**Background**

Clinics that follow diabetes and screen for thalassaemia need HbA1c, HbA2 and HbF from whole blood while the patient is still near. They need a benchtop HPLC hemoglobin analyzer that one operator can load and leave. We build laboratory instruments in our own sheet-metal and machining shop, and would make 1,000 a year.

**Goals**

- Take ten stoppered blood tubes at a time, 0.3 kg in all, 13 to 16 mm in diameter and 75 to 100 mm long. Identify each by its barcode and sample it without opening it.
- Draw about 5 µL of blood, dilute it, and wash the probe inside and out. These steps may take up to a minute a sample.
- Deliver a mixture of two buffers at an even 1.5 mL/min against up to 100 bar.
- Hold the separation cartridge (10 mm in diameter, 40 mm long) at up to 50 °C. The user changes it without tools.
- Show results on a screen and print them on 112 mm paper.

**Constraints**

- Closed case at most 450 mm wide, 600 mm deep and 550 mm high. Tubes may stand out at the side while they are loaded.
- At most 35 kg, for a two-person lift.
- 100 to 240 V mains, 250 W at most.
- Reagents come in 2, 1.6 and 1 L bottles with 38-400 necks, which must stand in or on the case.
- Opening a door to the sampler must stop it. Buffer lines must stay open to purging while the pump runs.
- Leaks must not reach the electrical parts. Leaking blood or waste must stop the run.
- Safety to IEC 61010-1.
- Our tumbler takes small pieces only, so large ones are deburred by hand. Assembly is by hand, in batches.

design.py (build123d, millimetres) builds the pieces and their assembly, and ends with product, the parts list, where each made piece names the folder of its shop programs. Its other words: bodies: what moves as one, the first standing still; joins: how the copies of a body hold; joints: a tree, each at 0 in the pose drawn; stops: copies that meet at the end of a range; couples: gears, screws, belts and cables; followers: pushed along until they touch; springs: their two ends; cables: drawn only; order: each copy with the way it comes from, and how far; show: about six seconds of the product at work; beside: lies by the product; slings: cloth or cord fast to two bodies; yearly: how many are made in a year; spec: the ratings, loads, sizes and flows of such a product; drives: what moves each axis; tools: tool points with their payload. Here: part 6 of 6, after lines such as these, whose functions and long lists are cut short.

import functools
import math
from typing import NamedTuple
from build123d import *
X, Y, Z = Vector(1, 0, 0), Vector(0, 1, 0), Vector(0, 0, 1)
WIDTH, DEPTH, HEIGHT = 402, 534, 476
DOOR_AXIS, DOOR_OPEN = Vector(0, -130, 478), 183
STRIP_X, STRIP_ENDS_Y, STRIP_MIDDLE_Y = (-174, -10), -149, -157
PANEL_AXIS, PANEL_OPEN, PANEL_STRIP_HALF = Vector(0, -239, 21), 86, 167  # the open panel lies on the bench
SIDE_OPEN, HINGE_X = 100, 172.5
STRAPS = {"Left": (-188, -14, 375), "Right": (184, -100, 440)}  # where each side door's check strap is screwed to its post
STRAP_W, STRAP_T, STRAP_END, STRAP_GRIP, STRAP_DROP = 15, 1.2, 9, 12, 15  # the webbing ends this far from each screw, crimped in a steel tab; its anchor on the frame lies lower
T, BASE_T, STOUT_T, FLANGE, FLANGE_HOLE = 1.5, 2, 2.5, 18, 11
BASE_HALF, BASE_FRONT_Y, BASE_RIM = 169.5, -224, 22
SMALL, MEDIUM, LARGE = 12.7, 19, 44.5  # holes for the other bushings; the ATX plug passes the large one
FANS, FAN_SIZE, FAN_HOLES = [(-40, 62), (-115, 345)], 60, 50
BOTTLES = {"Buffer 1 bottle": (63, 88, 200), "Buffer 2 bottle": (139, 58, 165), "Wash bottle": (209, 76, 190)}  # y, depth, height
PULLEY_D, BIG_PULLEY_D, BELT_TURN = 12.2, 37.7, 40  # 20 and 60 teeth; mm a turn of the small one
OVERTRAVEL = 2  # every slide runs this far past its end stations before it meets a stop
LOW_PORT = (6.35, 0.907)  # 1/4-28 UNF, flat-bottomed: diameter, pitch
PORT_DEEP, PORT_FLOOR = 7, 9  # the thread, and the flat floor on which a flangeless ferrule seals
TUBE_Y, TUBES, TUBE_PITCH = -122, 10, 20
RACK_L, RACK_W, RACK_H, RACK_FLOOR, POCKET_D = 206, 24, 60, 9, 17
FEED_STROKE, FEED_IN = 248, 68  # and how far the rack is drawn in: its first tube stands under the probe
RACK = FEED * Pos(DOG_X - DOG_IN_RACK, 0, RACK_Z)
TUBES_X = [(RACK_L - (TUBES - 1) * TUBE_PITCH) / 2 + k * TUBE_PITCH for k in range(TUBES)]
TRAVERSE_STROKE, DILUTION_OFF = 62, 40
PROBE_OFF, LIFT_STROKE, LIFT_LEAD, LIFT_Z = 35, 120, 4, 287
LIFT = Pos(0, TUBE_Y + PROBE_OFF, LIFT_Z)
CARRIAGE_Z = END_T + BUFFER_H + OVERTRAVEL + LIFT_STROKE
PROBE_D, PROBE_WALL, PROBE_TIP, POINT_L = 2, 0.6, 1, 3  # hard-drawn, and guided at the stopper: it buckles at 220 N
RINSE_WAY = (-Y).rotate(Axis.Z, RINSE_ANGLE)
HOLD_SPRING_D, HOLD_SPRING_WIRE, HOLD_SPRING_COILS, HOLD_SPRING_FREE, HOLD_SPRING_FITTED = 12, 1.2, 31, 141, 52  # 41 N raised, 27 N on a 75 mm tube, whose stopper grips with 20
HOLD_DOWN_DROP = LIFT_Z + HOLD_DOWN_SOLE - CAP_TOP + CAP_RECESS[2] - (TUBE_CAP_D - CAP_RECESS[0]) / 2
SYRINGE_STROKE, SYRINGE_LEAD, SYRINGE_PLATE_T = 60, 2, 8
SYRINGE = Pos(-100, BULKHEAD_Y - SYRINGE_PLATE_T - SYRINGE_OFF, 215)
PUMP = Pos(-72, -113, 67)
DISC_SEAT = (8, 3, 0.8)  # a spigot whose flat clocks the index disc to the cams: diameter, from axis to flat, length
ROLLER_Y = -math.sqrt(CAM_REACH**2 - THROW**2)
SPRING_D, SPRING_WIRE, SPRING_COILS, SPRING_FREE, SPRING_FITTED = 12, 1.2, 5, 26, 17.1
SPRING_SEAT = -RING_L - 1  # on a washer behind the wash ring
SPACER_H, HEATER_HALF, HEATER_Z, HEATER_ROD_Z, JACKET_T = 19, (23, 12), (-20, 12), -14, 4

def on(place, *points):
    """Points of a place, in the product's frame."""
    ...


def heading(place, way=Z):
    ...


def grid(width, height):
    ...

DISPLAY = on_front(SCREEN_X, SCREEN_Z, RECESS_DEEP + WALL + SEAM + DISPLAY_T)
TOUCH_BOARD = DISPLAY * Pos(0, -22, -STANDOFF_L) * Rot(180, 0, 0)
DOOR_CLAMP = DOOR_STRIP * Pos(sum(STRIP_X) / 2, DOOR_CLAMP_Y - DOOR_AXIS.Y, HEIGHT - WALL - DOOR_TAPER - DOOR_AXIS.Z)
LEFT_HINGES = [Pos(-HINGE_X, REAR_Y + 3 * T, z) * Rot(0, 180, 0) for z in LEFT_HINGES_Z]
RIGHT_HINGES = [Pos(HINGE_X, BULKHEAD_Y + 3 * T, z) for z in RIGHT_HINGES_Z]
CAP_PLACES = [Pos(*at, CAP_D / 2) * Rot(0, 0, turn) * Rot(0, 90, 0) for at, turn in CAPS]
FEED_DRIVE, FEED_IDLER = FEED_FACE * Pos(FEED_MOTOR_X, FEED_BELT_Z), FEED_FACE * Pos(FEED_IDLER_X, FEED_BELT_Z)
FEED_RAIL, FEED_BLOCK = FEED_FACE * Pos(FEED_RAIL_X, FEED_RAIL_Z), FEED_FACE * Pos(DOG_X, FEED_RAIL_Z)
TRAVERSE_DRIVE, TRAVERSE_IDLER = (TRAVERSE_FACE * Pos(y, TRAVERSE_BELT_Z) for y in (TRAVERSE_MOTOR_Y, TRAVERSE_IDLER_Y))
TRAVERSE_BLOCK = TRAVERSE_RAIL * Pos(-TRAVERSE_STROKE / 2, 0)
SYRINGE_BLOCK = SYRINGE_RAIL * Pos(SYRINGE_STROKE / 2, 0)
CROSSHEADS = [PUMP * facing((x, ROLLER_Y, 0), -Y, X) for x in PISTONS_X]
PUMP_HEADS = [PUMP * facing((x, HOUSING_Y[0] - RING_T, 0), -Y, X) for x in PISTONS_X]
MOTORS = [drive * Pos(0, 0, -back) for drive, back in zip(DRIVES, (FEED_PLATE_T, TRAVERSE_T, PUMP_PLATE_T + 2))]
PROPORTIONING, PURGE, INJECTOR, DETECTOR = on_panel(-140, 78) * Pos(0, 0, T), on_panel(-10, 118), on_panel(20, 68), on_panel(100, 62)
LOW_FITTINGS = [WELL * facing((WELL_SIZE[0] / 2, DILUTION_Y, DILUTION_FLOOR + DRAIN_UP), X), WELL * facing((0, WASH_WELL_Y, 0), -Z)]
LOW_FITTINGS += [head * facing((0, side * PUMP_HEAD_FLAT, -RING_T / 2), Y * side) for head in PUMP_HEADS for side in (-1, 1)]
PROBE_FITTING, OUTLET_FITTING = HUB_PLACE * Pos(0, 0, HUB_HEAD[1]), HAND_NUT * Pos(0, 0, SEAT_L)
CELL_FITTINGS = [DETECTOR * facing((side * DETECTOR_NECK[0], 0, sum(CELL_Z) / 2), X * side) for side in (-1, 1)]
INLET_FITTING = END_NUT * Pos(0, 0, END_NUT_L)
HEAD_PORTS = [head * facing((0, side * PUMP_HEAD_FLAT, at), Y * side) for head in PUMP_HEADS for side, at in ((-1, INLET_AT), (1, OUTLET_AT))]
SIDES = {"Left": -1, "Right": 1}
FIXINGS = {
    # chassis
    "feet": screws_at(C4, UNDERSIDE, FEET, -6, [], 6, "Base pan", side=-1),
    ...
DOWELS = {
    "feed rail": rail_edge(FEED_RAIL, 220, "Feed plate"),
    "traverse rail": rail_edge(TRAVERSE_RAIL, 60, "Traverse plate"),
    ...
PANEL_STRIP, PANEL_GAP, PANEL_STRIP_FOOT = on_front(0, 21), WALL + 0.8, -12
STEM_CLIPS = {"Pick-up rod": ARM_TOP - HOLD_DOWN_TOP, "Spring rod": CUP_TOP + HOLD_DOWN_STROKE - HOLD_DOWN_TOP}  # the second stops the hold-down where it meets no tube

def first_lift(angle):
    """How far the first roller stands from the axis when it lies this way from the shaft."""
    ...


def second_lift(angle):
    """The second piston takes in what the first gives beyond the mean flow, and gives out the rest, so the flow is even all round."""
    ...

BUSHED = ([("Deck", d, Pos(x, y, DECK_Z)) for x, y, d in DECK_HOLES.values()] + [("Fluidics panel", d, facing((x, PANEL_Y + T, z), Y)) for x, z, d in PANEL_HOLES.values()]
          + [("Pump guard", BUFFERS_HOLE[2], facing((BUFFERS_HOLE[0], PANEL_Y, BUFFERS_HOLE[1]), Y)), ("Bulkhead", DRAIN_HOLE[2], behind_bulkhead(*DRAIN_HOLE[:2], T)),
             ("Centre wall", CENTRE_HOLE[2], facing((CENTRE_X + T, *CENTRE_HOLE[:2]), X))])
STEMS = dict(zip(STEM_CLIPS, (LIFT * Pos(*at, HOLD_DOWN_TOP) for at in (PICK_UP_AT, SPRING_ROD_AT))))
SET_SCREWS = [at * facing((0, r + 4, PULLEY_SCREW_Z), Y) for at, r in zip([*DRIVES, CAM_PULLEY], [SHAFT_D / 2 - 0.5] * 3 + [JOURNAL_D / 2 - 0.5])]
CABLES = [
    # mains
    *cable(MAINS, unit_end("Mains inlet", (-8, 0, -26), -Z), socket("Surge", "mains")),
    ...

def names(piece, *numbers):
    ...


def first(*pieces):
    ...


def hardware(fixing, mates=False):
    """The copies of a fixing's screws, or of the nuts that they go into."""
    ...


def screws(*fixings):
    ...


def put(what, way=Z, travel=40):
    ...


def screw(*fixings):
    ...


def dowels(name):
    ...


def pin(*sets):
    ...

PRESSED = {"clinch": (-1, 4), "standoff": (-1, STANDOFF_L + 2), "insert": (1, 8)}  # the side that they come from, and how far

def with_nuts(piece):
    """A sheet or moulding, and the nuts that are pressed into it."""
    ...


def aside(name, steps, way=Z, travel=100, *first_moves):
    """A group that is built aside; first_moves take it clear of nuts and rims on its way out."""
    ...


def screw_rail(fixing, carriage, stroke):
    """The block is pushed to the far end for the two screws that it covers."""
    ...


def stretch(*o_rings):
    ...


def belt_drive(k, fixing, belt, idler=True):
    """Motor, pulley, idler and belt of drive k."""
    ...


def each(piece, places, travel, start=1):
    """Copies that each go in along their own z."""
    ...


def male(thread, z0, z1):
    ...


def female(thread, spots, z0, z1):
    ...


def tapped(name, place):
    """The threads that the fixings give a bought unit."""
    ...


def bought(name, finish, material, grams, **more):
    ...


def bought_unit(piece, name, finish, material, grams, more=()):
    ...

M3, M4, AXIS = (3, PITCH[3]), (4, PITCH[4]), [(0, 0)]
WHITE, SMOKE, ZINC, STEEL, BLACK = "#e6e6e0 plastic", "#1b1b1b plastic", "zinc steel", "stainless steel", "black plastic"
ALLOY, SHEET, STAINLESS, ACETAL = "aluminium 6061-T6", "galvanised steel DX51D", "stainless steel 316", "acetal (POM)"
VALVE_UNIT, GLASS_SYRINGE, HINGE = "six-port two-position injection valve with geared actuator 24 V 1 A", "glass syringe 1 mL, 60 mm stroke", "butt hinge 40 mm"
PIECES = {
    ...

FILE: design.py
    "Rubber mount": bought("rubber mount 15x25, M4 stud and socket", "black rubber", "rubber NR", 10, threads=male(M4, 0, -6) + female(M4, AXIS, 25, 15)),
    "Piston": bought("sapphire plunger 1/8 inch with steel ferrule", STEEL, STAINLESS, 7),
    "Piston seal": bought("spring-energised PTFE piston seal 1/8 x 1/4 inch", "#e0a030 plastic", "PTFE", 0.2, flexible=True),
    "Injection valve": bought(VALVE_UNIT, "#303234 paint", "steel", 520, threads=tapped("Injection valve", INJECTOR)),
    "Injection rotor": bought(VALVE_UNIT, STEEL, STAINLESS, 50),
    "Shut-off valve": bought("two-way solenoid valve, normally shut, 24 V 3 W, with 1/4-28 nuts", "#c9b48c plastic", "PEEK", 60),
    "Thermal spacer": bought(f"PEEK spacer 3.2x7x{SPACER_H}", "#c9b48c plastic", "PEEK", 0.8),
    "Heater rod": bought("cartridge heater 24 V 20 W with thermistor and thermal fuse", STEEL, "stainless steel 304", 7),
    "Cartridge": bought("cation-exchange cartridge, bed 4x30", "#c9b48c plastic", "PEEK", 5),
    "Flow cell": bought("black quartz Z flow cell with clear windows, bore 1, path 10 mm", "#141414 clear plastic", "glass", 4),
    "Detector LED": bought("LED 415 nm, 5 mm, 20 mA", "clear", "acrylic", 0.3),
    "Photodiode": bought("silicon photodiode, TO-18", "chrome", "steel", 0.4),
    "Fan": bought("fan 60 mm 12 V 1.5 W", BLACK, "PBT-GF30 V0", 45, threads=female(M4, grid(FAN_HOLES, FAN_HOLES), -T, -T - 9)),
    **bought_unit("Display", "5.7 inch touch display 12 V 4 W", "#8c948f plastic", "glass", 260),
    **bought_unit("Touch board", "touch controller board 5 V", "green plastic", "FR4", 10),
    **bought_unit("Motherboard", "microATX motherboard with processor, memory and rear shield, 35 W", "#1f6b3a plastic", "FR4", 720),
    **bought_unit("ATX supply", "ATX power supply 100-240 V 150 W", ZINC, "steel", 1400),
    **bought_unit("Motor supply", "enclosed power supply 100-240 V to 24 V 4.5 A", "aluminium", "steel", 340),
    **bought_unit("Hard disk", "2.5 inch hard disk 5 V", "aluminium", "steel", 110),
    **bought_unit("Optical drive", "slim optical drive 5 V", ZINC, "steel", 170),
    **bought_unit("Mains inlet", "IEC C14 mains inlet with switch and fuses 250 V 4 A", BLACK, "PA6 V0", 45),
    **bought_unit("USB socket", "panel USB socket", BLACK, "PVC", 10),
    **bought_unit("Barcode reader", "fixed line-scan barcode reader 5 V, range 50 to 200 mm, 50 degree scan", BLACK, "zinc", 90),
    **bought_unit("Wash filter", "in-line filter with glands for 2 mm tube", "#9aa39a plastic", "PP", 4),
    **bought_unit("Interlock switch", "reed interlock switch 24 V 0.5 A", BLACK, "PA6", 5),
    **bought_unit("Proportioning valve", "two-inlet proportioning solenoid valve 24 V 3 W", "#c9b48c plastic", "PEEK", 85),
    **bought_unit("Purge valve", "manual purge valve", STEEL, STAINLESS, 95),
    **bought_unit("Damper", "diaphragm pulse damper 40 MPa", STEEL, STAINLESS, 600),
    **bought_unit("Pressure sensor", "flow-through pressure transducer 20 MPa 5 V", "aluminium", STAINLESS, 110),
    **bought_unit("Degasser", "two-channel vacuum degassing chamber", "#c9b48c plastic", "PPS-GF40", 150),
    **bought_unit("Vacuum pump", "diaphragm vacuum pump 24 V 3 W", BLACK, "PPS-GF40", 90),
    **bought_unit("Waste pump", "diaphragm waste pump 24 V 6 W", BLACK, "PP", 230),
    **bought_unit("Waste manifold", "manifold with five 1/4-28 nuts and a barb for hose of 3.2 bore", WHITE, "PP", 24),
    **bought_unit("Wash tee", "manifold with four 1/4-28 nuts", WHITE, "PP", 9),
    **bought_unit("Rinse pump", "solenoid metering pump 24 V 4 W, 0.1 mL a stroke, shut at rest, with 1/4-28 nuts", "#c9b48c plastic", "PEEK", 110),
    **bought_unit("Rinse valve", "three-way solenoid valve on feet, 24 V 3 W, with 1/4-28 nuts", "#c9b48c plastic", "PEEK", 75),
    **bought_unit("Syringe valve", "three-way solenoid valve 24 V 3 W", "#c9b48c plastic", "PEEK", 75, female(LOW_PORT, AXIS, 0, PORT_DEEP)),
}

TEN = range(1, TUBES + 1)
CAP_FITTING_NAMES = ("Cap fitting-1", "Green cap fitting-1", "Cap fitting-2")
WALL_BUSHINGS, SHELF_BUSHINGS = names("Cable bushing", 1, 2, 3, 4), ["Cable bushing-5", "Large bushing-1"]
bushings_of = lambda host: [f"{size} bushing-{n}" for size, hole in (("Medium", MEDIUM), ("Small", SMALL)) for n, sheet in enumerate((row[0] for row in BUSHED if row[1] == hole), 1) if sheet == host]
PROBE_NUT, OUTLET_NUT, *CELL_NUTS = names("Tube fitting", *range(len(LOW_FITTINGS) + 1, len(LOW_FITTINGS) + 5))
BODIES = {
    "frame": [],
    "rack": first("Feed block", "Dog", "Belt clamp", "Rack", "Rack magnet") + names("Tube adapter", *TEN) + names("Sample tube", *TEN) + screws("dog", "feed clamp"),
    **{f"{drive} rotor": [f"{piece}-{n}" for piece in ("Stepper rotor", "Pulley", "Set screw")] for n, drive in enumerate(("feed", "traverse", "pump"), 1)},
    "feed idler": ["Idler-1"],
    "traverse idler": ["Idler-2"],
    "traverse": first("Rail block", "Lift side", "Lift foot", "Lift head", "Lift motor", "Lift bearing outer", "Spring cup", "Rod bush", "Hold-down spring", "Home flag") + ["Belt clamp-2", "Slot sensor-2", "Cable clip-5"]
    + names("Guide rod", 1, 2) + names("Buffer ring", 1, 2, 3, 4) + screws("lift side", "Lift foot", "Lift head", "lift motor", "lift sensor", "traverse flag", "traverse clamp"),
    "lift rotor": first("Lift screw", "Lift bearing inner"),
    "probe": first("Probe carriage", "Lift nut", "Probe hub", "Probe nut", "Probe", "Probe point") + names("Carriage bush", 1, 2) + ["Home flag-2", "Rod bush-2", PROBE_NUT] + screws("lift nut", "lift flag"),
    "hold-down": first("Hold-down", *STEM_CLIPS) + names("E-clip", 1, 2) + names("Rinse nipple", 1, 2),
    "syringe rotor": ["Syringe screw-1"],
    "plunger": first("Syringe slide", "Syringe nut", "Plunger") + ["Rail block-2", "Home flag-3"] + screws("syringe slide", "syringe nut", "plunger", "syringe flag"),
    "camshaft": first("Camshaft", "Cam pulley", "Index disc") + names("Cam bearing inner", 1, 2) + ["Set screw-4", "Backing washer-3"] + screws("index disc"),
    **{f"piston {n}": [f"{piece}-{n}" for piece in ("Crosshead", "Cam roller", "Roller pin", "Piston")] + names("Roller shim", 2 * n - 1, 2 * n) for n in (1, 2)},
    "valve rotor": ["Injection rotor-1"],
    "front door": first("Front door", "Window pane", "Door strip", "Door clamp", "Strike", "Interlock magnet") + screws("strike", "actuator", "door clamp", "Left door pivot", "Right door pivot"),
    "low panel": first("Low panel", "Panel strip", "Ball stud") + screws("ball stud", "Left panel pivot", "Right panel pivot"),
    "left door": first("Left door", "Strap eye") + names("Door magnet", 1, 3) + names("Hinge flap", 1, 2) + screws("left flaps", "Left strap on door") + hardware("Left strap on door", True),
    "right door": ["Right door-1", "Strap eye-2"] + names("Door magnet", 2, 4) + names("Hinge flap", 3, 4) + screws("right flaps", "Right strap on door") + hardware("Right strap on door", True),
    **{f"cap {n}": [f"Bottle cap-{n}", f"Pickup coupling-{n}", fitting] for n, fitting in enumerate(CAP_FITTING_NAMES, 1)},
}


def joined(how, host, *guests):
    return [[guest, host, how] for guest in guests]


JOINS = [  # Screws and nuts in the metal of the pump and the axes go in with medium thread locker; those at plastics and doors go in dry.
    *[[nut, f"{f.into}-1", "press"] for name, f in FIXINGS.items() if f.thread in PRESSED for nut in hardware(name, True)],
    *[[dowel, f"{pins.pressed}-1", "press"] for name, pins in DOWELS.items() for dowel in dowels(name)],
    *joined("glue", "Front door-1", "Window pane-1"),
    *joined("glue", "Low panel-1", "Panel strip-1"),
    *joined("glue", "Top rail-1", *names("Cable clip", 1, 2, 3)),
    *joined("glue", "Bulkhead-1", "Cable clip-4"),
    *joined("glue", "Lift foot-1", "Cable clip-5"),
    *joined("glue", "Left door-1", *names("Door magnet", 1, 3)),
    *joined("glue", "Right door-1", *names("Door magnet", 2, 4)),
    *[[f"{side} check strap-1", f"{tab}-{n}", "crimp"] for n, side in enumerate(SIDES, 1) for tab in ("Strap eye", "Strap anchor")],
    *joined("rests", "Top cover-1", "Printer tray-1"),
    *joined("rests", "Printer tray-1", "Printer-1"),
    *joined("rests", "Printer-1", "Paper-1"),
    *joined("rests", "Base pan-1", "Drip tray-1"),
    *joined("rests", "Buffer tray-1", *first(*BOTTLES)),
    *[[f"Pickup coupling-{n}", f"Bottle cap-{n}", "press"] for n in (1, 2, 3)],
    *joined("press", "Electronics frame-1", "Cover pin-1", "Cover pin-2", *SHELF_BUSHINGS),
    *joined("press", "Base pan-1", "Cover pin-3", "Cover pin-4"),
    *joined("press", "Bulkhead-1", *WALL_BUSHINGS),
    *joined("press", "Rear panel-1", *names("Earth stud", 1, 2)),
    *joined("press", "Deck-1", *names("Cover pin", 5, 6, 7)),
    *[[bushing, f"{host}-1", "press"] for host in dict.fromkeys(row[0] for row in BUSHED) for bushing in bushings_of(host)],
    *joined("glue", "Rack-1", "Rack magnet-1"),
    *joined("magnet", "Dog-1", "Rack magnet-1"),
    *joined("rests", "Rack-1", *names("Tube adapter", *TEN), *names("Sample tube", *TEN)),
    *joined("press", "Lift foot-1", *names("Guide rod", 1, 2), "Spring cup-1", "Rod bush-1"),
    *joined("press", "Hold-down-1", *names("Rinse nipple", 1, 2)),
    *[[f"Buffer ring-{n}", f"Guide rod-{2 - n % 2}", "press"] for n in (1, 2, 3, 4)],
    *joined("press", "Probe carriage-1", *names("Carriage bush", 1, 2), "Rod bush-2"),
    *joined("press", "Lift head-1", "Lift bearing outer-1"),
    *joined("press", "Lift screw-1", "Lift bearing inner-1"),
    *joined("glue", "Probe hub-1", "Probe-1"),  # with epoxy, so that the tube stays hard
    *joined("weld", "Probe-1", "Probe point-1"),  # by laser
    *joined("press", "Pump housing-1", *names("Cam bearing outer", 1, 2), *names("Crosshead bush", 1, 2)),
    *joined("press", "Camshaft-1", *names("Cam bearing inner", 1, 2)),
    *[[f"{guest}-{n}", f"{host}-{n}", how] for n in (1, 2) for guest, host, how in (("Roller pin", "Crosshead", "press"), ("Piston", "Crosshead", "glue"), ("Piston seal", "Pump head", "press"))],
    *[[f"Piston seal-{n + 2}", f"Wash ring-{n}", "press"] for n in (1, 2)],
    *joined("glue", "Heater block-1", "Heater rod-1"),  # with heat-conducting cement
    *joined("glue", "Lamp holder-1", "Detector LED-1", "Photodiode-2"),
    *joined("solder", "Detector board-1", "Photodiode-1"),
]


def joint(name, kind, parent, moves, place, axis, reach=None, **more):
    return {"name": name, "type": kind, "on": parent, "moves": moves, "at": tuple(place.position), "axis": tuple(axis), **({"range": reach} if reach else {}), **more}


def spindle(body, place, parent="frame"):
    return joint(body, "hinge", parent, body, place, heading(place))


TRAVELS = {name: [low - OVERTRAVEL, high + OVERTRAVEL] for name, (low, high) in {
    "rack feed": (-FEED_IN, FEED_STROKE - FEED_IN), "probe traverse": (0, TRAVERSE_STROKE), "probe lift": (0, LIFT_STROKE), "syringe": (0, SYRINGE_STROKE)}.items()}
JOINTS = [
    joint("rack feed", "slide", "frame", "rack", FEED_BLOCK, -X, TRAVELS["rack feed"]),
    joint("probe traverse", "slide", "frame", "traverse", TRAVERSE_BLOCK, Y, TRAVELS["probe traverse"]),
    joint("probe lift", "slide", "traverse", "probe", LIFT * Pos(0, 0, CARRIAGE_Z), -Z, TRAVELS["probe lift"]),
    joint("hold-down", "slide", "traverse", "hold-down", STEMS["Pick-up rod"], -Z, [-OVERTRAVEL, HOLD_DOWN_DROP]),  # to the cap of the tube under it
    joint("syringe", "slide", "frame", "plunger", SYRINGE_BLOCK, -Z, TRAVELS["syringe"]),
    joint("injection valve", "hinge", "frame", "valve rotor", INJECTOR, -Y, [0, 60]),
    joint("pump cam", "hinge", "frame", "camshaft", PUMP, -X),
    *[joint(f"piston {n}", "slide", "frame", f"piston {n}", at, -Y, [round(most(map(lift, range(360))) + ROLLER_Y, 2) for most in (min, max)])
      for n, (at, lift) in enumerate(zip(CROSSHEADS, (first_lift, second_lift)), 1)],
    *[spindle(f"{drive} rotor", at) for drive, at in zip(("feed", "traverse", "pump"), MOTORS)],
    spindle("feed idler", FEED_IDLER),
    spindle("traverse idler", TRAVERSE_IDLER),
    spindle("lift rotor", LIFT, "traverse"),
    spindle("syringe rotor", SYRINGE),
    joint("front door", "hinge", "frame", "front door", Pos(DOOR_AXIS + X * sum(STRIP_X) / 2), -X, [0, DOOR_OPEN], holds_by=first("Strike", "Catch")),
    joint("low panel", "hinge", "frame", "low panel", Pos(PANEL_AXIS), X, [0, PANEL_OPEN], holds_by=first("Ball stud", "Grip catch")),
    joint("left door", "hinge", "frame", "left door", LEFT_HINGES[0], -Z, [0, SIDE_OPEN], holds_by=first("Door magnet", "Left frame")),
    joint("right door", "hinge", "frame", "right door", RIGHT_HINGES[0], Z, [0, SIDE_OPEN], holds_by=["Door magnet-2", "Right frame-1"]),
    *[joint(f"cap {n}", "slide", "frame", f"cap {n}", at, Z, [0, HEIGHT], loose=True) for n, at in enumerate(CAP_PLACES, 1)],
]
STOPS = [
    {"joint": joint_name, "at": at, "between": between} for joint_name, at, between in (
        *[(name, at, [slide, stop]) for name, slide, stops in (("rack feed", "Feed block-1", names("Bumper", 2, 1)), ("probe traverse", "Rail block-1", names("Bumper", 3, 4)),
                                                               ("probe lift", "Probe carriage-1", names("Buffer ring", 3, 1)), ("syringe", "Rail block-2", names("Bumper", 6, 5)))
          for at, stop in zip(TRAVELS[name], stops)],
        ("front door", 0, first("Strike", "Catch")), ("front door", DOOR_OPEN, first("Door strip", "Top cover")),
        ("low panel", 0, first("Ball stud", "Grip catch")), ("low panel", PANEL_OPEN, first("Low panel", "Base pan")),
        ("left door", 0, first("Left door", "Left frame")), ("right door", 0, first("Right door", "Right frame")))
]
COUPLES = [
    {"follows": "feed rotor", "drive": "rack feed", "ratio": 360 / BELT_TURN, "between": ["Pulley-1", "Belt clamp-1"], "belt": "Feed belt-1"},
    {"follows": "feed idler", "drive": "feed rotor", "between": ["Idler-1", "Pulley-1"], "belt": "Feed belt-1"},
    {"follows": "traverse rotor", "drive": "probe traverse", "ratio": 360 / BELT_TURN, "between": ["Pulley-2", "Belt clamp-2"], "belt": "Traverse belt-1"},
    {"follows": "traverse idler", "drive": "traverse rotor", "between": ["Idler-2", "Pulley-2"], "belt": "Traverse belt-1"},
    {"follows": "lift rotor", "drive": "probe lift", "ratio": 360 / LIFT_LEAD, "between": ["Lift screw-1", "Lift nut-1"], "unit": True},
    {"follows": "syringe rotor", "drive": "syringe", "ratio": 360 / SYRINGE_LEAD, "between": ["Syringe screw-1", "Syringe nut-1"], "unit": True},
    {"follows": "pump rotor", "drive": "pump cam", "between": ["Pulley-3", "Cam pulley-1"], "belt": "Pump belt-1"},
]
DRIVE_LIST = [  # 0.2 N m running and 0.3 peak at each stepper, but a third of that at the feed's; the screws pass 40% and 25% of it
    {"joint": "rack feed", "by": ["Stepper-1", "Stepper rotor-1"], "rated": 10, "peak": 15, "speed": 60},
    {"joint": "probe traverse", "by": ["Stepper-2", "Stepper rotor-2"], "rated": 30, "peak": 45, "speed": 100},
    {"joint": "probe lift", "by": ["Lift motor-1", "Lift screw-1"], "rated": 120, "peak": 180, "speed": 60},
    {"joint": "syringe", "by": ["Syringe motor-1", "Syringe screw-1"], "rated": 150, "peak": 230, "speed": 20},
    {"joint": "injection valve", "by": ["Injection valve-1", "Injection rotor-1"], "rated": 1, "peak": 1.5, "speed": 240},
    {"joint": "pump cam", "by": ["Stepper-3", "Stepper rotor-3"], "rated": 0.57, "peak": 0.85, "speed": 360},
]

# ---------------------------------------------------------------- order of assembly
PUMP_STEPS = (
    put("Pump housing-1") + put(names("Crosshead bush", 1, 2), -Y, 60) + put("Camshaft-1", X, 100)
    + put(["Cam bearing inner-1", "Cam bearing outer-1"], -X, 30) + put(["Cam bearing inner-2", "Cam bearing outer-2"], X, 35)
    + aside("index cap", with_nuts("Index cap") + put("Slot sensor-4", -Y, 15) + screw("index sensor"), -X, 25) + screw("index cap")
    + [{"put": ["Index disc-1"], "path": [tuple(X * -(DISC_SEAT[2] + 0.1)), tuple(Z * 50)]}] + put("Backing washer-3", -X, 5) + screw("index disc")
    + put("Pump plate-1", X, 30) + screw("pump plate") + put("Cam pulley-1", X, 20) + put("Set screw-4", heading(SET_SCREWS[3]), 7) + belt_drive(2, "pump motor", "Pump belt-1", False)
    + [step for n in (1, 2) for step in aside(f"crosshead {n}", put(f"Crosshead-{n}") + put(f"Cam roller-{n}", Y, 20) + put(names("Roller shim", 2 * n - 1, 2 * n), Y, 20)
                                              + put(f"Roller pin-{n}", X, 15) + put(f"Piston-{n}", -Y, 6), -Y, 70)]
    + put(names("Return spring", 1, 2), -Y, 50) + put(names("Backing washer", 1, 2), -Y, 32)
    + [step for n in (1, 2) for step in aside(f"wash ring {n}", put(f"Wash ring-{n}") + put(f"Piston seal-{n + 2}", Y, 6) + stretch(f"Spigot O-ring-{n}"), -Y, 30)]
    + [step for n in (1, 2) for step in aside(f"head {n}", put(f"Pump head-{n}") + put(f"Piston seal-{n}", Y, 10), -Y, 20) + screw(f"pump head {n - 1}")]
    + each("Tube fitting", LOW_FITTINGS[2:], 10, 3) + put("Pump shoe-1", -Z, 10) + screw("pump shoe"))
PUMP_FITTINGS = each("Check valve", HEAD_PORTS[:2], 10) + each("Head fitting", HEAD_PORTS[2:], 10)
HEATER_STEPS = (
    put("Heater block-1") + put("Heater rod-1", X, 45) + aside("inlet", put("Cartridge nut-1") + put("Cartridge O-ring-1", -X, 3), X, 16) + put("Head fitting-3", X, 10) + put("Cartridge-1", -X, 35)
    + aside("outlet", put("Outlet seat-1") + put("Cartridge O-ring-2", X, 3) + put("Hand nut-1", -X, 45) + put(OUTLET_NUT, -X, 10), -X, 20) + put("Heater jacket-1", -Y, 30) + screw("jacket"))
DETECTOR_STEPS = (
    put("Detector body-1") + put("Cell O-ring-1", -Y, 18) + put("Flow cell-1", -Y, 18)
    + aside("lamp", put("Lamp holder-1") + put("Cell O-ring-2", Y, 3) + put("Detector LED-1", -Y, 10) + put("Photodiode-2", X, 8), -Y, 5) + screw("lamp holder")
    + aside("amplifier", put("Detector board-1") + put("Photodiode-1", -Y, 8), Y, 20) + screw("detector board") + put(CELL_NUTS[0], -X, 10) + put(CELL_NUTS[1], X, 10))
PANEL_STEPS = (
    with_nuts("Fluidics panel") + put(bushings_of("Fluidics panel"), Y, 5) + put("Purge valve-1", -Y) + screw("purge valve")
    + put(first("Injection valve", "Injection rotor"), Y, 45) + screw("injector")
    + put(names("Thermal spacer", 1, 2, 3), -Y, 10) + aside("heater", HEATER_STEPS, -Y, 30) + screw("heater") + aside("detector", DETECTOR_STEPS, -Y, 30) + screw("detector"))
GUARD_STEPS = put("Pump guard-1") + put(bushings_of("Pump guard"), Y, 5) + put("Proportioning valve-1", -Y) + screw("proportioning valve")
FEED_STEPS = (
    put("Feed plate-1") + pin("feed rail") + put(first("Feed rail", "Feed block"), -Y) + screw("feed rail") + put(names("Bumper", 1, 2), -Y, 12) + belt_drive(0, "feed motor", "Feed belt-1")
    + put("Dog-1", -Y) + screw("dog") + put("Belt clamp-1", -Z, 4) + screw("feed clamp") + put("Reflective sensor-1", Y) + screw("home eye"))
DECK_STEPS = (
    with_nuts("Deck") + put(bushings_of("Deck"), Z, 5) + put(names("Cover pin", 5, 6), -Z, 6) + put("Cover pin-7", -Y, 6) + aside("feed", FEED_STEPS, -Z, 30) + screw("feed plate")
    + put("Gutter-1", -Y, 30) + screw("gutter") + put(names("Rack guide", 1, 2)) + screw("guides") + put("Rinse pump-1") + screw("Rinse pump")
    + aside("well", put("Well block-1") + each("Tube fitting", LOW_FITTINGS[:2], 10)) + screw("well") + put("Shut-off valve-1") + screw("drain valve")
    + aside("eyes", with_nuts("Eye bracket") + put(names("Reflective sensor", 2, 3), -Y) + screw("tube eye", "rack eye")) + screw("eye bracket")
    + aside("reader", put("Reader bracket-1") + put("Barcode reader-1", -Y) + screw("reader")) + screw("reader bracket")
    + put("Catch-1") + put("Grip catch-1", -Z) + screw("catches"))
SYRINGE_STEPS = (
    put("Syringe plate-1") + pin("syringe rail") + put(["Rail-2", "Rail block-2"], -Y) + screw_rail("syringe rail", "Rail block-2", -Z * SYRINGE_STROKE) + put(names("Bumper", 5, 6), -Y, 12) + put("Slot sensor-3", -Y, 15) + screw("syringe sensor")
    + aside("syringe drive", put("Syringe foot-1") + pin("syringe foot") + put(first("Syringe motor", "Syringe screw", "Syringe nut"), -Z, 115) + screw("syringe motor")
            + put("Syringe slide-1", Z, 35) + screw("syringe nut") + put("Home flag-3", X) + screw("syringe flag"), -Y, 60) + screw("syringe foot", "syringe slide")
    + aside("syringe", put("Syringe valve-1") + put(first("Syringe barrel", "Plunger"), -Z, 10), -Y, 60) + screw("syringe valve", "plunger"))
CARRIAGE_STEPS = (
    put("Probe carriage-1") + put([*names("Carriage bush", 1, 2), "Rod bush-2"], Z, 35) + put("Home flag-2", -Y) + screw("lift flag")
    + aside("probe", put("Probe-1") + put("Probe point-1", -Z, 3) + put("Probe hub-1", Z, 20) + put(PROBE_NUT, Z, 10), Z, 150) + put("Probe nut-1", -Z, 140))
HOLD_DOWN_STEPS = put("Hold-down-1") + put(names("Rinse nipple", 1, 2), RINSE_WAY, 8) + put(first(*STEM_CLIPS), Z, 10) + put("Hold-down spring-1", Z, 90)
LIFT_STEPS = (
    put("Lift foot-1") + put("Spring cup-1", -Z, 60) + put("Rod bush-1", Z, 10) + put("Cable clip-5", X, 5) + put(first("Lift motor", "Lift screw", "Lift nut"), -Z, 180) + screw("lift motor")
    + put(names("Guide rod", 1, 2), Z, 10) + put(names("Buffer ring", 1, 2), Z, 170) + aside("carriage", CARRIAGE_STEPS, Z, 170) + screw("lift nut") + put(names("Buffer ring", 3, 4), Z, 15)
    + aside("lift head", put("Lift head-1") + put(first("Lift bearing inner", "Lift bearing outer"), -Z, 8) + put("Slot sensor-2", -Z, 15) + screw("lift sensor")
            + put("Home flag-1") + screw("traverse flag"), Z, 25)
    + put("Lift side-1", -X) + screw("Lift foot", "Lift head") + aside("hold-down", HOLD_DOWN_STEPS, -Z, 155) + put(names("E-clip", 1, 2), -Y, 10))
TRAVERSE_STEPS = (
    put("Traverse plate-1") + pin("traverse rail", "traverse plate") + put(["Rail-1", "Rail block-1"], X) + screw_rail("traverse rail", "Rail block-1", Y * TRAVERSE_STROKE) + put(names("Bumper", 3, 4), X, 12) + belt_drive(1, "traverse motor", "Traverse belt-1")
    + put("Slot sensor-1", X) + screw("traverse sensor") + aside("lift", LIFT_STEPS, X, 40) + screw("lift side") + put("Belt clamp-2", Z, 4) + screw("traverse clamp"))
REAR_STEPS = (
    with_nuts("Rear panel") + put([*names("Earth stud", 1, 2), "Waste union-1", "Tank socket-1"], Y, 15) + put(names("Earth lug", 1, 2), -Y, 15) + put("Earth lug-3", -Y, 15)
    + put(names("Nut M4", 3, 4) + names("Union nut", 4, 5), -Y, 15) + put("Mains inlet-1", Y, 30) + screw("inlet")
    + put(["Surge board-1", "USB socket-1", *names("Fan", 1, 2)], -Y) + screw("surge board", "usb", "fan 0", "fan 1"))
DISPLAY_STEPS = with_nuts("Display bracket") + put("Display-1", heading(DISPLAY)) + screw("display") + put("Touch board-1", heading(TOUCH_BOARD)) + screw("touch board")
DOOR_STEPS = (
    put("Front door-1") + put("Window pane-1", Y) + put("Door strip-1", heading(DOOR_CLAMP)) + put("Door clamp-1", -heading(DOOR_CLAMP)) + screw("door clamp")
    + put("Strike-1", Y) + put("Interlock magnet-1", Y) + screw("strike", "actuator"))

def side_door_steps(side, n):
    s, hinges = SIDES[side], [f"Hinge {part}-{k}" for k in (2 * n - 1, 2 * n) for part in ("leaf", "flap")]
    steps = with_nuts(f"{side} door") + put(names("Door magnet", n, n + 2), X * -s, 6) + put(hinges[:2], Y) + put(hinges[2:], Y) + screw(f"{side.lower()} flaps")
    steps += aside(f"{side} strap", put(f"{side} check strap-1") + put([f"Strap eye-{n}", f"Strap anchor-{n}"], Z, STRAP_GRIP + 2), X * -s, 30) + screw(f"{side} strap on door")
    from_above = [X * -s * 10, Y * (-55 - STRAPS[side][1]), X * -s * 40, Z * 140]  # the top cover is still off
    return aside(f"{side} door", steps, X * s, 70) + screw(f"{side.lower()} leaves") + [{"put": hardware(f"{side} strap on frame"), "path": [*map(tuple, from_above)]}]


def cap_steps(n, fitting):
    way = heading(CAP_PLACES[n - 1])
    return aside(f"bottle cap {n}", put(f"Bottle cap-{n}") + put(f"Pickup coupling-{n}", -way, 16) + put(fitting, way, 10))


ORDER = (
    aside("base", with_nuts("Base pan") + put(names("Cover pin", 3, 4), -X, 8)) + put(names("Foot", 1, 2, 3, 4), -Z, 20) + screw("feet")
    + aside("bulkhead", with_nuts("Bulkhead") + put(WALL_BUSHINGS + bushings_of("Bulkhead") + names("Bulkhead union", 1, 2, 3), Y, 15) + put(names("Union nut", 1, 2, 3), -Y, 12)) + screw("bulkhead")
    + put(first("Motor supply", "Power board"), Y) + screw("motor supply", "power board") + put(["Wash tee-1", "Shut-off valve-2", "Leak sensor-1"]) + screw("Wash tee", "wash valve", "floor leak")
    + aside("centre wall", with_nuts("Centre wall") + put(bushings_of("Centre wall"), X, 5) + put("Motherboard-1", -X) + screw("motherboard"), Y, 270) + screw("centre wall foot", "centre wall front")
    + put("Waste tray-1") + put([*first("Waste pump", "Waste manifold", "Rinse valve"), "Leak sensor-2"]) + screw("Waste pump", "Waste manifold", "Rinse valve", "tray leak")
    + aside("shelf", with_nuts("Tray shelf"), X, 150) + screw("shelf front")
    + aside("supply", put("Supply bracket-1") + put("ATX supply-1", -Y) + screw("atx"), Y, 220, Z * 5) + screw("supply bracket")
    + aside("electronics frame", with_nuts("Electronics frame") + put(names("Cover pin", 1, 2), X, 8) + put(SHELF_BUSHINGS, Z, 5) + put("Drive cage-1")
            + put("Hard disk-1") + screw("disk") + put("Optical drive-1") + screw("optical Left", "optical Right"), -X, 220) + screw("frame front")
    + screw("pump mounts", "pump keepers")
    + put(first("Damper", "Pressure sensor", "Degasser", "Vacuum pump")) + screw("Damper", "Pressure sensor", "Degasser", "Vacuum pump")
    + put("Drip hood-1") + screw("drip hood")
    + aside("fluidics panel", PANEL_STEPS, -Y, 130, Z * 5) + screw("fluidics panel")
    + aside("deck", DECK_STEPS, -Y, 270, -Y * 4, Z * 80) + screw("deck front", "deck rear") + put("Cable clip-4", -Y, 12)
    + aside("pump", PUMP_STEPS, -Y, 190) + screw("pump") + aside("guard", GUARD_STEPS, -Y, 40) + screw("pump guard") + PUMP_FITTINGS  # it comes out the same way, under the deck
    + aside("syringe module", SYRINGE_STEPS, -Y, 270) + screw("syringe plate")
    + aside("filter", put("Filter bracket-1") + put("Wash filter-1", -Y) + screw("filter"), Z, 120) + screw("filter bracket")
    + aside("sampler", TRAVERSE_STEPS, -Y, 270) + screw("traverse plate")
    + put("Motion board-1", Y, 15) + [{"put": hardware("motion board"), "path": [tuple(Y * 50), tuple(Z * 220)]}]
    + aside("rear panel", REAR_STEPS, Y, 60) + screw("rear panel", "centre wall rear", "frame rear", "shelf rear")
    + put("Supply cover-1", -X) + screw("supply cover", "cover bond") + put("Tray side cover-1", X) + screw("tray side cover") + put("Buffer tray-1", X, 150) + screw("buffer tray")
    + aside("left frame", with_nuts("Left frame") + put("Interlock switch-1", X) + put("Interlock switch-2", -X) + screw("interlock", "Left interlock"), -X, 60, Z * BASE_RIM) + screw("Left frame foot", "Left frame rear")
    + aside("right frame", with_nuts("Right frame") + put("Interlock switch-3", X) + screw("Right interlock"), X, 60, Z * BASE_RIM) + screw("Right frame foot", "Right frame rear")
    + aside("top rail", put("Top rail-1") + put(names("Cable clip", 1, 2, 3), -Z, 5) + aside("display", DISPLAY_STEPS, -Z) + screw("display bracket"), Z, 130) + screw("Left rail", "Right rail")
    + put("Drip tray-1", -Y, 60) + aside("front cover", with_nuts("Front cover"), -Y, 150) + screw("Left cover", "Right cover")
    + [{"group": "front door", "steps": DOOR_STEPS}, {"put": ["@front door"], "turn": {"at": tuple(DOOR_AXIS), "axis": tuple(-X), "angle": 90}, "from": tuple(Z), "travel": 40}]
    + screw("Left door pivot", "Right door pivot")
    + aside("low panel", put("Low panel-1") + put("Panel strip-1", heading(PANEL_STRIP, -Y)) + put("Ball stud-1", Y) + screw("ball stud"), -Y, 60) + screw("Left panel pivot", "Right panel pivot")
    + side_door_steps("Left", 1) + side_door_steps("Right", 2)
    + [{"put": ["Top cover-1"], "path": [[0, 10, 0], [0, 0, 40]]}] + screw("top cover") + put("Printer tray-1", Z, 70) + put("Printer-1", Z, 70) + put("Paper-1", Z, 20)
    + aside("rack", put("Rack-1") + put("Rack magnet-1", -Z, 10) + put(names("Tube adapter", *TEN), Z, 10) + put(names("Sample tube", *TEN), Z, 60), X, 240)
    + put(first(*BOTTLES), Z, 300) + [step for n, fitting in enumerate(CAP_FITTING_NAMES, 1) for step in cap_steps(n, fitting)])

flow = lambda inlet, outlet, bar: {"of": "water", "bar": bar, "in": tuple(on(inlet, (0, 0, 3))[0]), "out": tuple(on(outlet, (0, 0, 3))[0]), "bore": 0.25}
FIRST_TUBE = RACK.position.X + TUBES_X[0]  # the feed that brings it under the probe
product = {
    "name": "Benchtop HPLC hemoglobin analyzer",
    "yearly": 1000,
    "pieces": PIECES,
    "bodies": BODIES,
    "joins": JOINS,
    "joints": JOINTS,
    "stops": STOPS,
    "slings": [[f"{side} check strap-1", "frame", f"{side.lower()} door"] for side in SIDES],
    "couples": COUPLES,
    "followers": [{"joint": f"piston {n}", "between": [f"Cam roller-{n}", "Camshaft-1"], "toward": -1} for n in (1, 2)]
    + [{"joint": "hold-down", "between": first("E-clip", "Probe carriage"), "toward": 1}],
    "springs": [{"copy": f"Return spring-{n}", "from": ["frame", tuple(on(at, (0, 0, SPRING_SEAT))[0])], "to": [f"piston {n}", tuple(on(at, (0, 0, SPRING_SEAT - SPRING_FITTED))[0])]}
                for n, at in enumerate(PUMP_HEADS, 1)]
    + [{"copy": "Hold-down spring-1", "from": ["traverse", tuple(on(STEMS["Spring rod"], (0, 0, HOLD_SPRING_FITTED))[0])], "to": ["hold-down", tuple(STEMS["Spring rod"].position)]}],
    "drives": DRIVE_LIST,
    "tools": [{"on": "Probe point-1", "at": tuple(on(LIFT, (0, -PROBE_OFF, PROBE_TIP))[0]), "payload_kg": 0.02}, {"on": "Rack-1", "at": tuple(on(RACK, (RACK_L / 2, 0, RACK_H))[0]), "payload_kg": 0.3}],
    # Rails. Mains, 100-240 V: switched inlet with 4 A fuses, surge board, then both supplies. Earth: the inlet's wire has a stud of its own, and a second stud a 1.5 mm2 wire to each supply.
    #   12 V and 5 V: ATX supply, 150 W, to the motherboard; through the power board to printer, display and fans (12 V, 3 A fuse) and to both drives (5 V, 2 A fuse).
    #   +24V: motor supply, 4.5 A, through the power board's 5 A fuse to the motion board, whose converter gives the sensors 5 V, 0.5 A.
    #   +24R: +24V behind the power board's relay, which the reed switches of the front, left and right doors hold in, in series. There is no stop button: opening any of the three cuts the drives.
    #     The low panel opens for purging while the pump runs, so it has no switch: the fluidics panel and the pump's guard keep fingers from the belt, the cams and the dog.
    #   +24M: +24R behind a soft-start FET on the motion board, so the relay closes on no load. The controller reads the doors' line and +24R: it drops the FET when a door opens,
    #     reports a welded contact, and after the operator's word starts again by homing, probe first.
    # Drivers, all on the motion board, each with the keyed socket of its name and a cable of its own below:
    #   feed, traverse, lift, syringe and pump motors: two DRV8870 bridges each on +24M, chopping at 1.1 A (3.6 A peak), the feed's at 0.37 A by larger sense resistors; four wires each. No brakes, no encoders.
    #   injection valve: one DRV8870 and two position inputs; six wires.
    #   heater (0.8 A; four wires with its thermistor), waste and vacuum pumps, proportioning, syringe, drain and wash valves, detector lamp (from an 18 mA current source): low-side FETs; pairs.
    #   feed, traverse, lift and syringe home, pump index, tube and rack eyes: pulled-up inputs; pressure: analogue input; detector board: I2C; signal leads.
    #   through a port expander: rinse pump and rinse valve, on low-side FETs; the leak sensors of the pan and of the waste tray, and the waste tank's float switch, any of which stops the run.
    # The motherboard runs display, touch board, barcode reader, printer, drives and USB socket, and the motion board over RS-232; data leads.
    "cables": CABLES,
    "order": ORDER,
    "beside": names("Bottle cap", 1, 2, 3),
    "show": [
        {"move": {"front door": DOOR_OPEN, "low panel": PANEL_OPEN, "rack feed": FIRST_TUBE + 5 * TUBE_PITCH, "syringe": 50, "pump cam": 260}, "seconds": 1.2},  # draws diluent
        {"move": {"probe lift": LIFT_STROKE, "pump cam": 400}, "seconds": 0.7},  # pierces the stopper
        {"move": {"syringe": 50.3, "pump cam": 440}, "seconds": 0.2},  # 5 microlitres of blood
        {"move": {"probe lift": 0, "pump cam": 560}, "seconds": 0.6},  # the rinse chamber washes the shank as it comes out
        {"move": {"probe traverse": DILUTION_OFF, "pump cam": 630}, "seconds": 0.3},
        {"move": {"probe lift": 92, "pump cam": 740}, "seconds": 0.5},
        {"move": {"syringe": 0, "pump cam": 830}, "seconds": 0.4},  # dilutes in the well
        {"move": {"syringe": 25, "pump cam": 900}, "seconds": 0.3},  # fills the loop
        {"move": {"injection valve": 60, "probe lift": 0, "pump cam": 1010}, "seconds": 0.5},  # injects
        {"move": {"probe traverse": TRAVERSE_STROKE, "syringe": SYRINGE_STROKE, "pump cam": 1080}, "seconds": 0.3},  # draws wash
        {"move": {"probe lift": LIFT_STROKE, "rack feed": FIRST_TUBE + 6 * TUBE_PITCH, "pump cam": 1190}, "seconds": 0.5},
        {"move": {"syringe": 0, "pump cam": 1280}, "seconds": 0.4},  # flushes the probe into the wash well, which is sucked dry through its floor
        {"move": {"probe lift": 0, "front door": 0, "low panel": 0, "pump cam": 1440}, "seconds": 0.8},
    ],
    "spec": {"size": [None, DEPTH, 495], "grams": 30000, "volts": 230, "watts": 250, "hot": {"Heater rod-1": 70},
             "loads": [{"in": "Pump head-1", "bar": 100}, {"on": "Probe-1", "newtons": 40, "way": [0, 0, 1]}],
             "flows": [flow(HEAD_PORTS[0], HEAD_PORTS[1], 100), flow(INLET_FITTING, OUTLET_FITTING, 100), flow(*CELL_FITTINGS, 2)]},
}
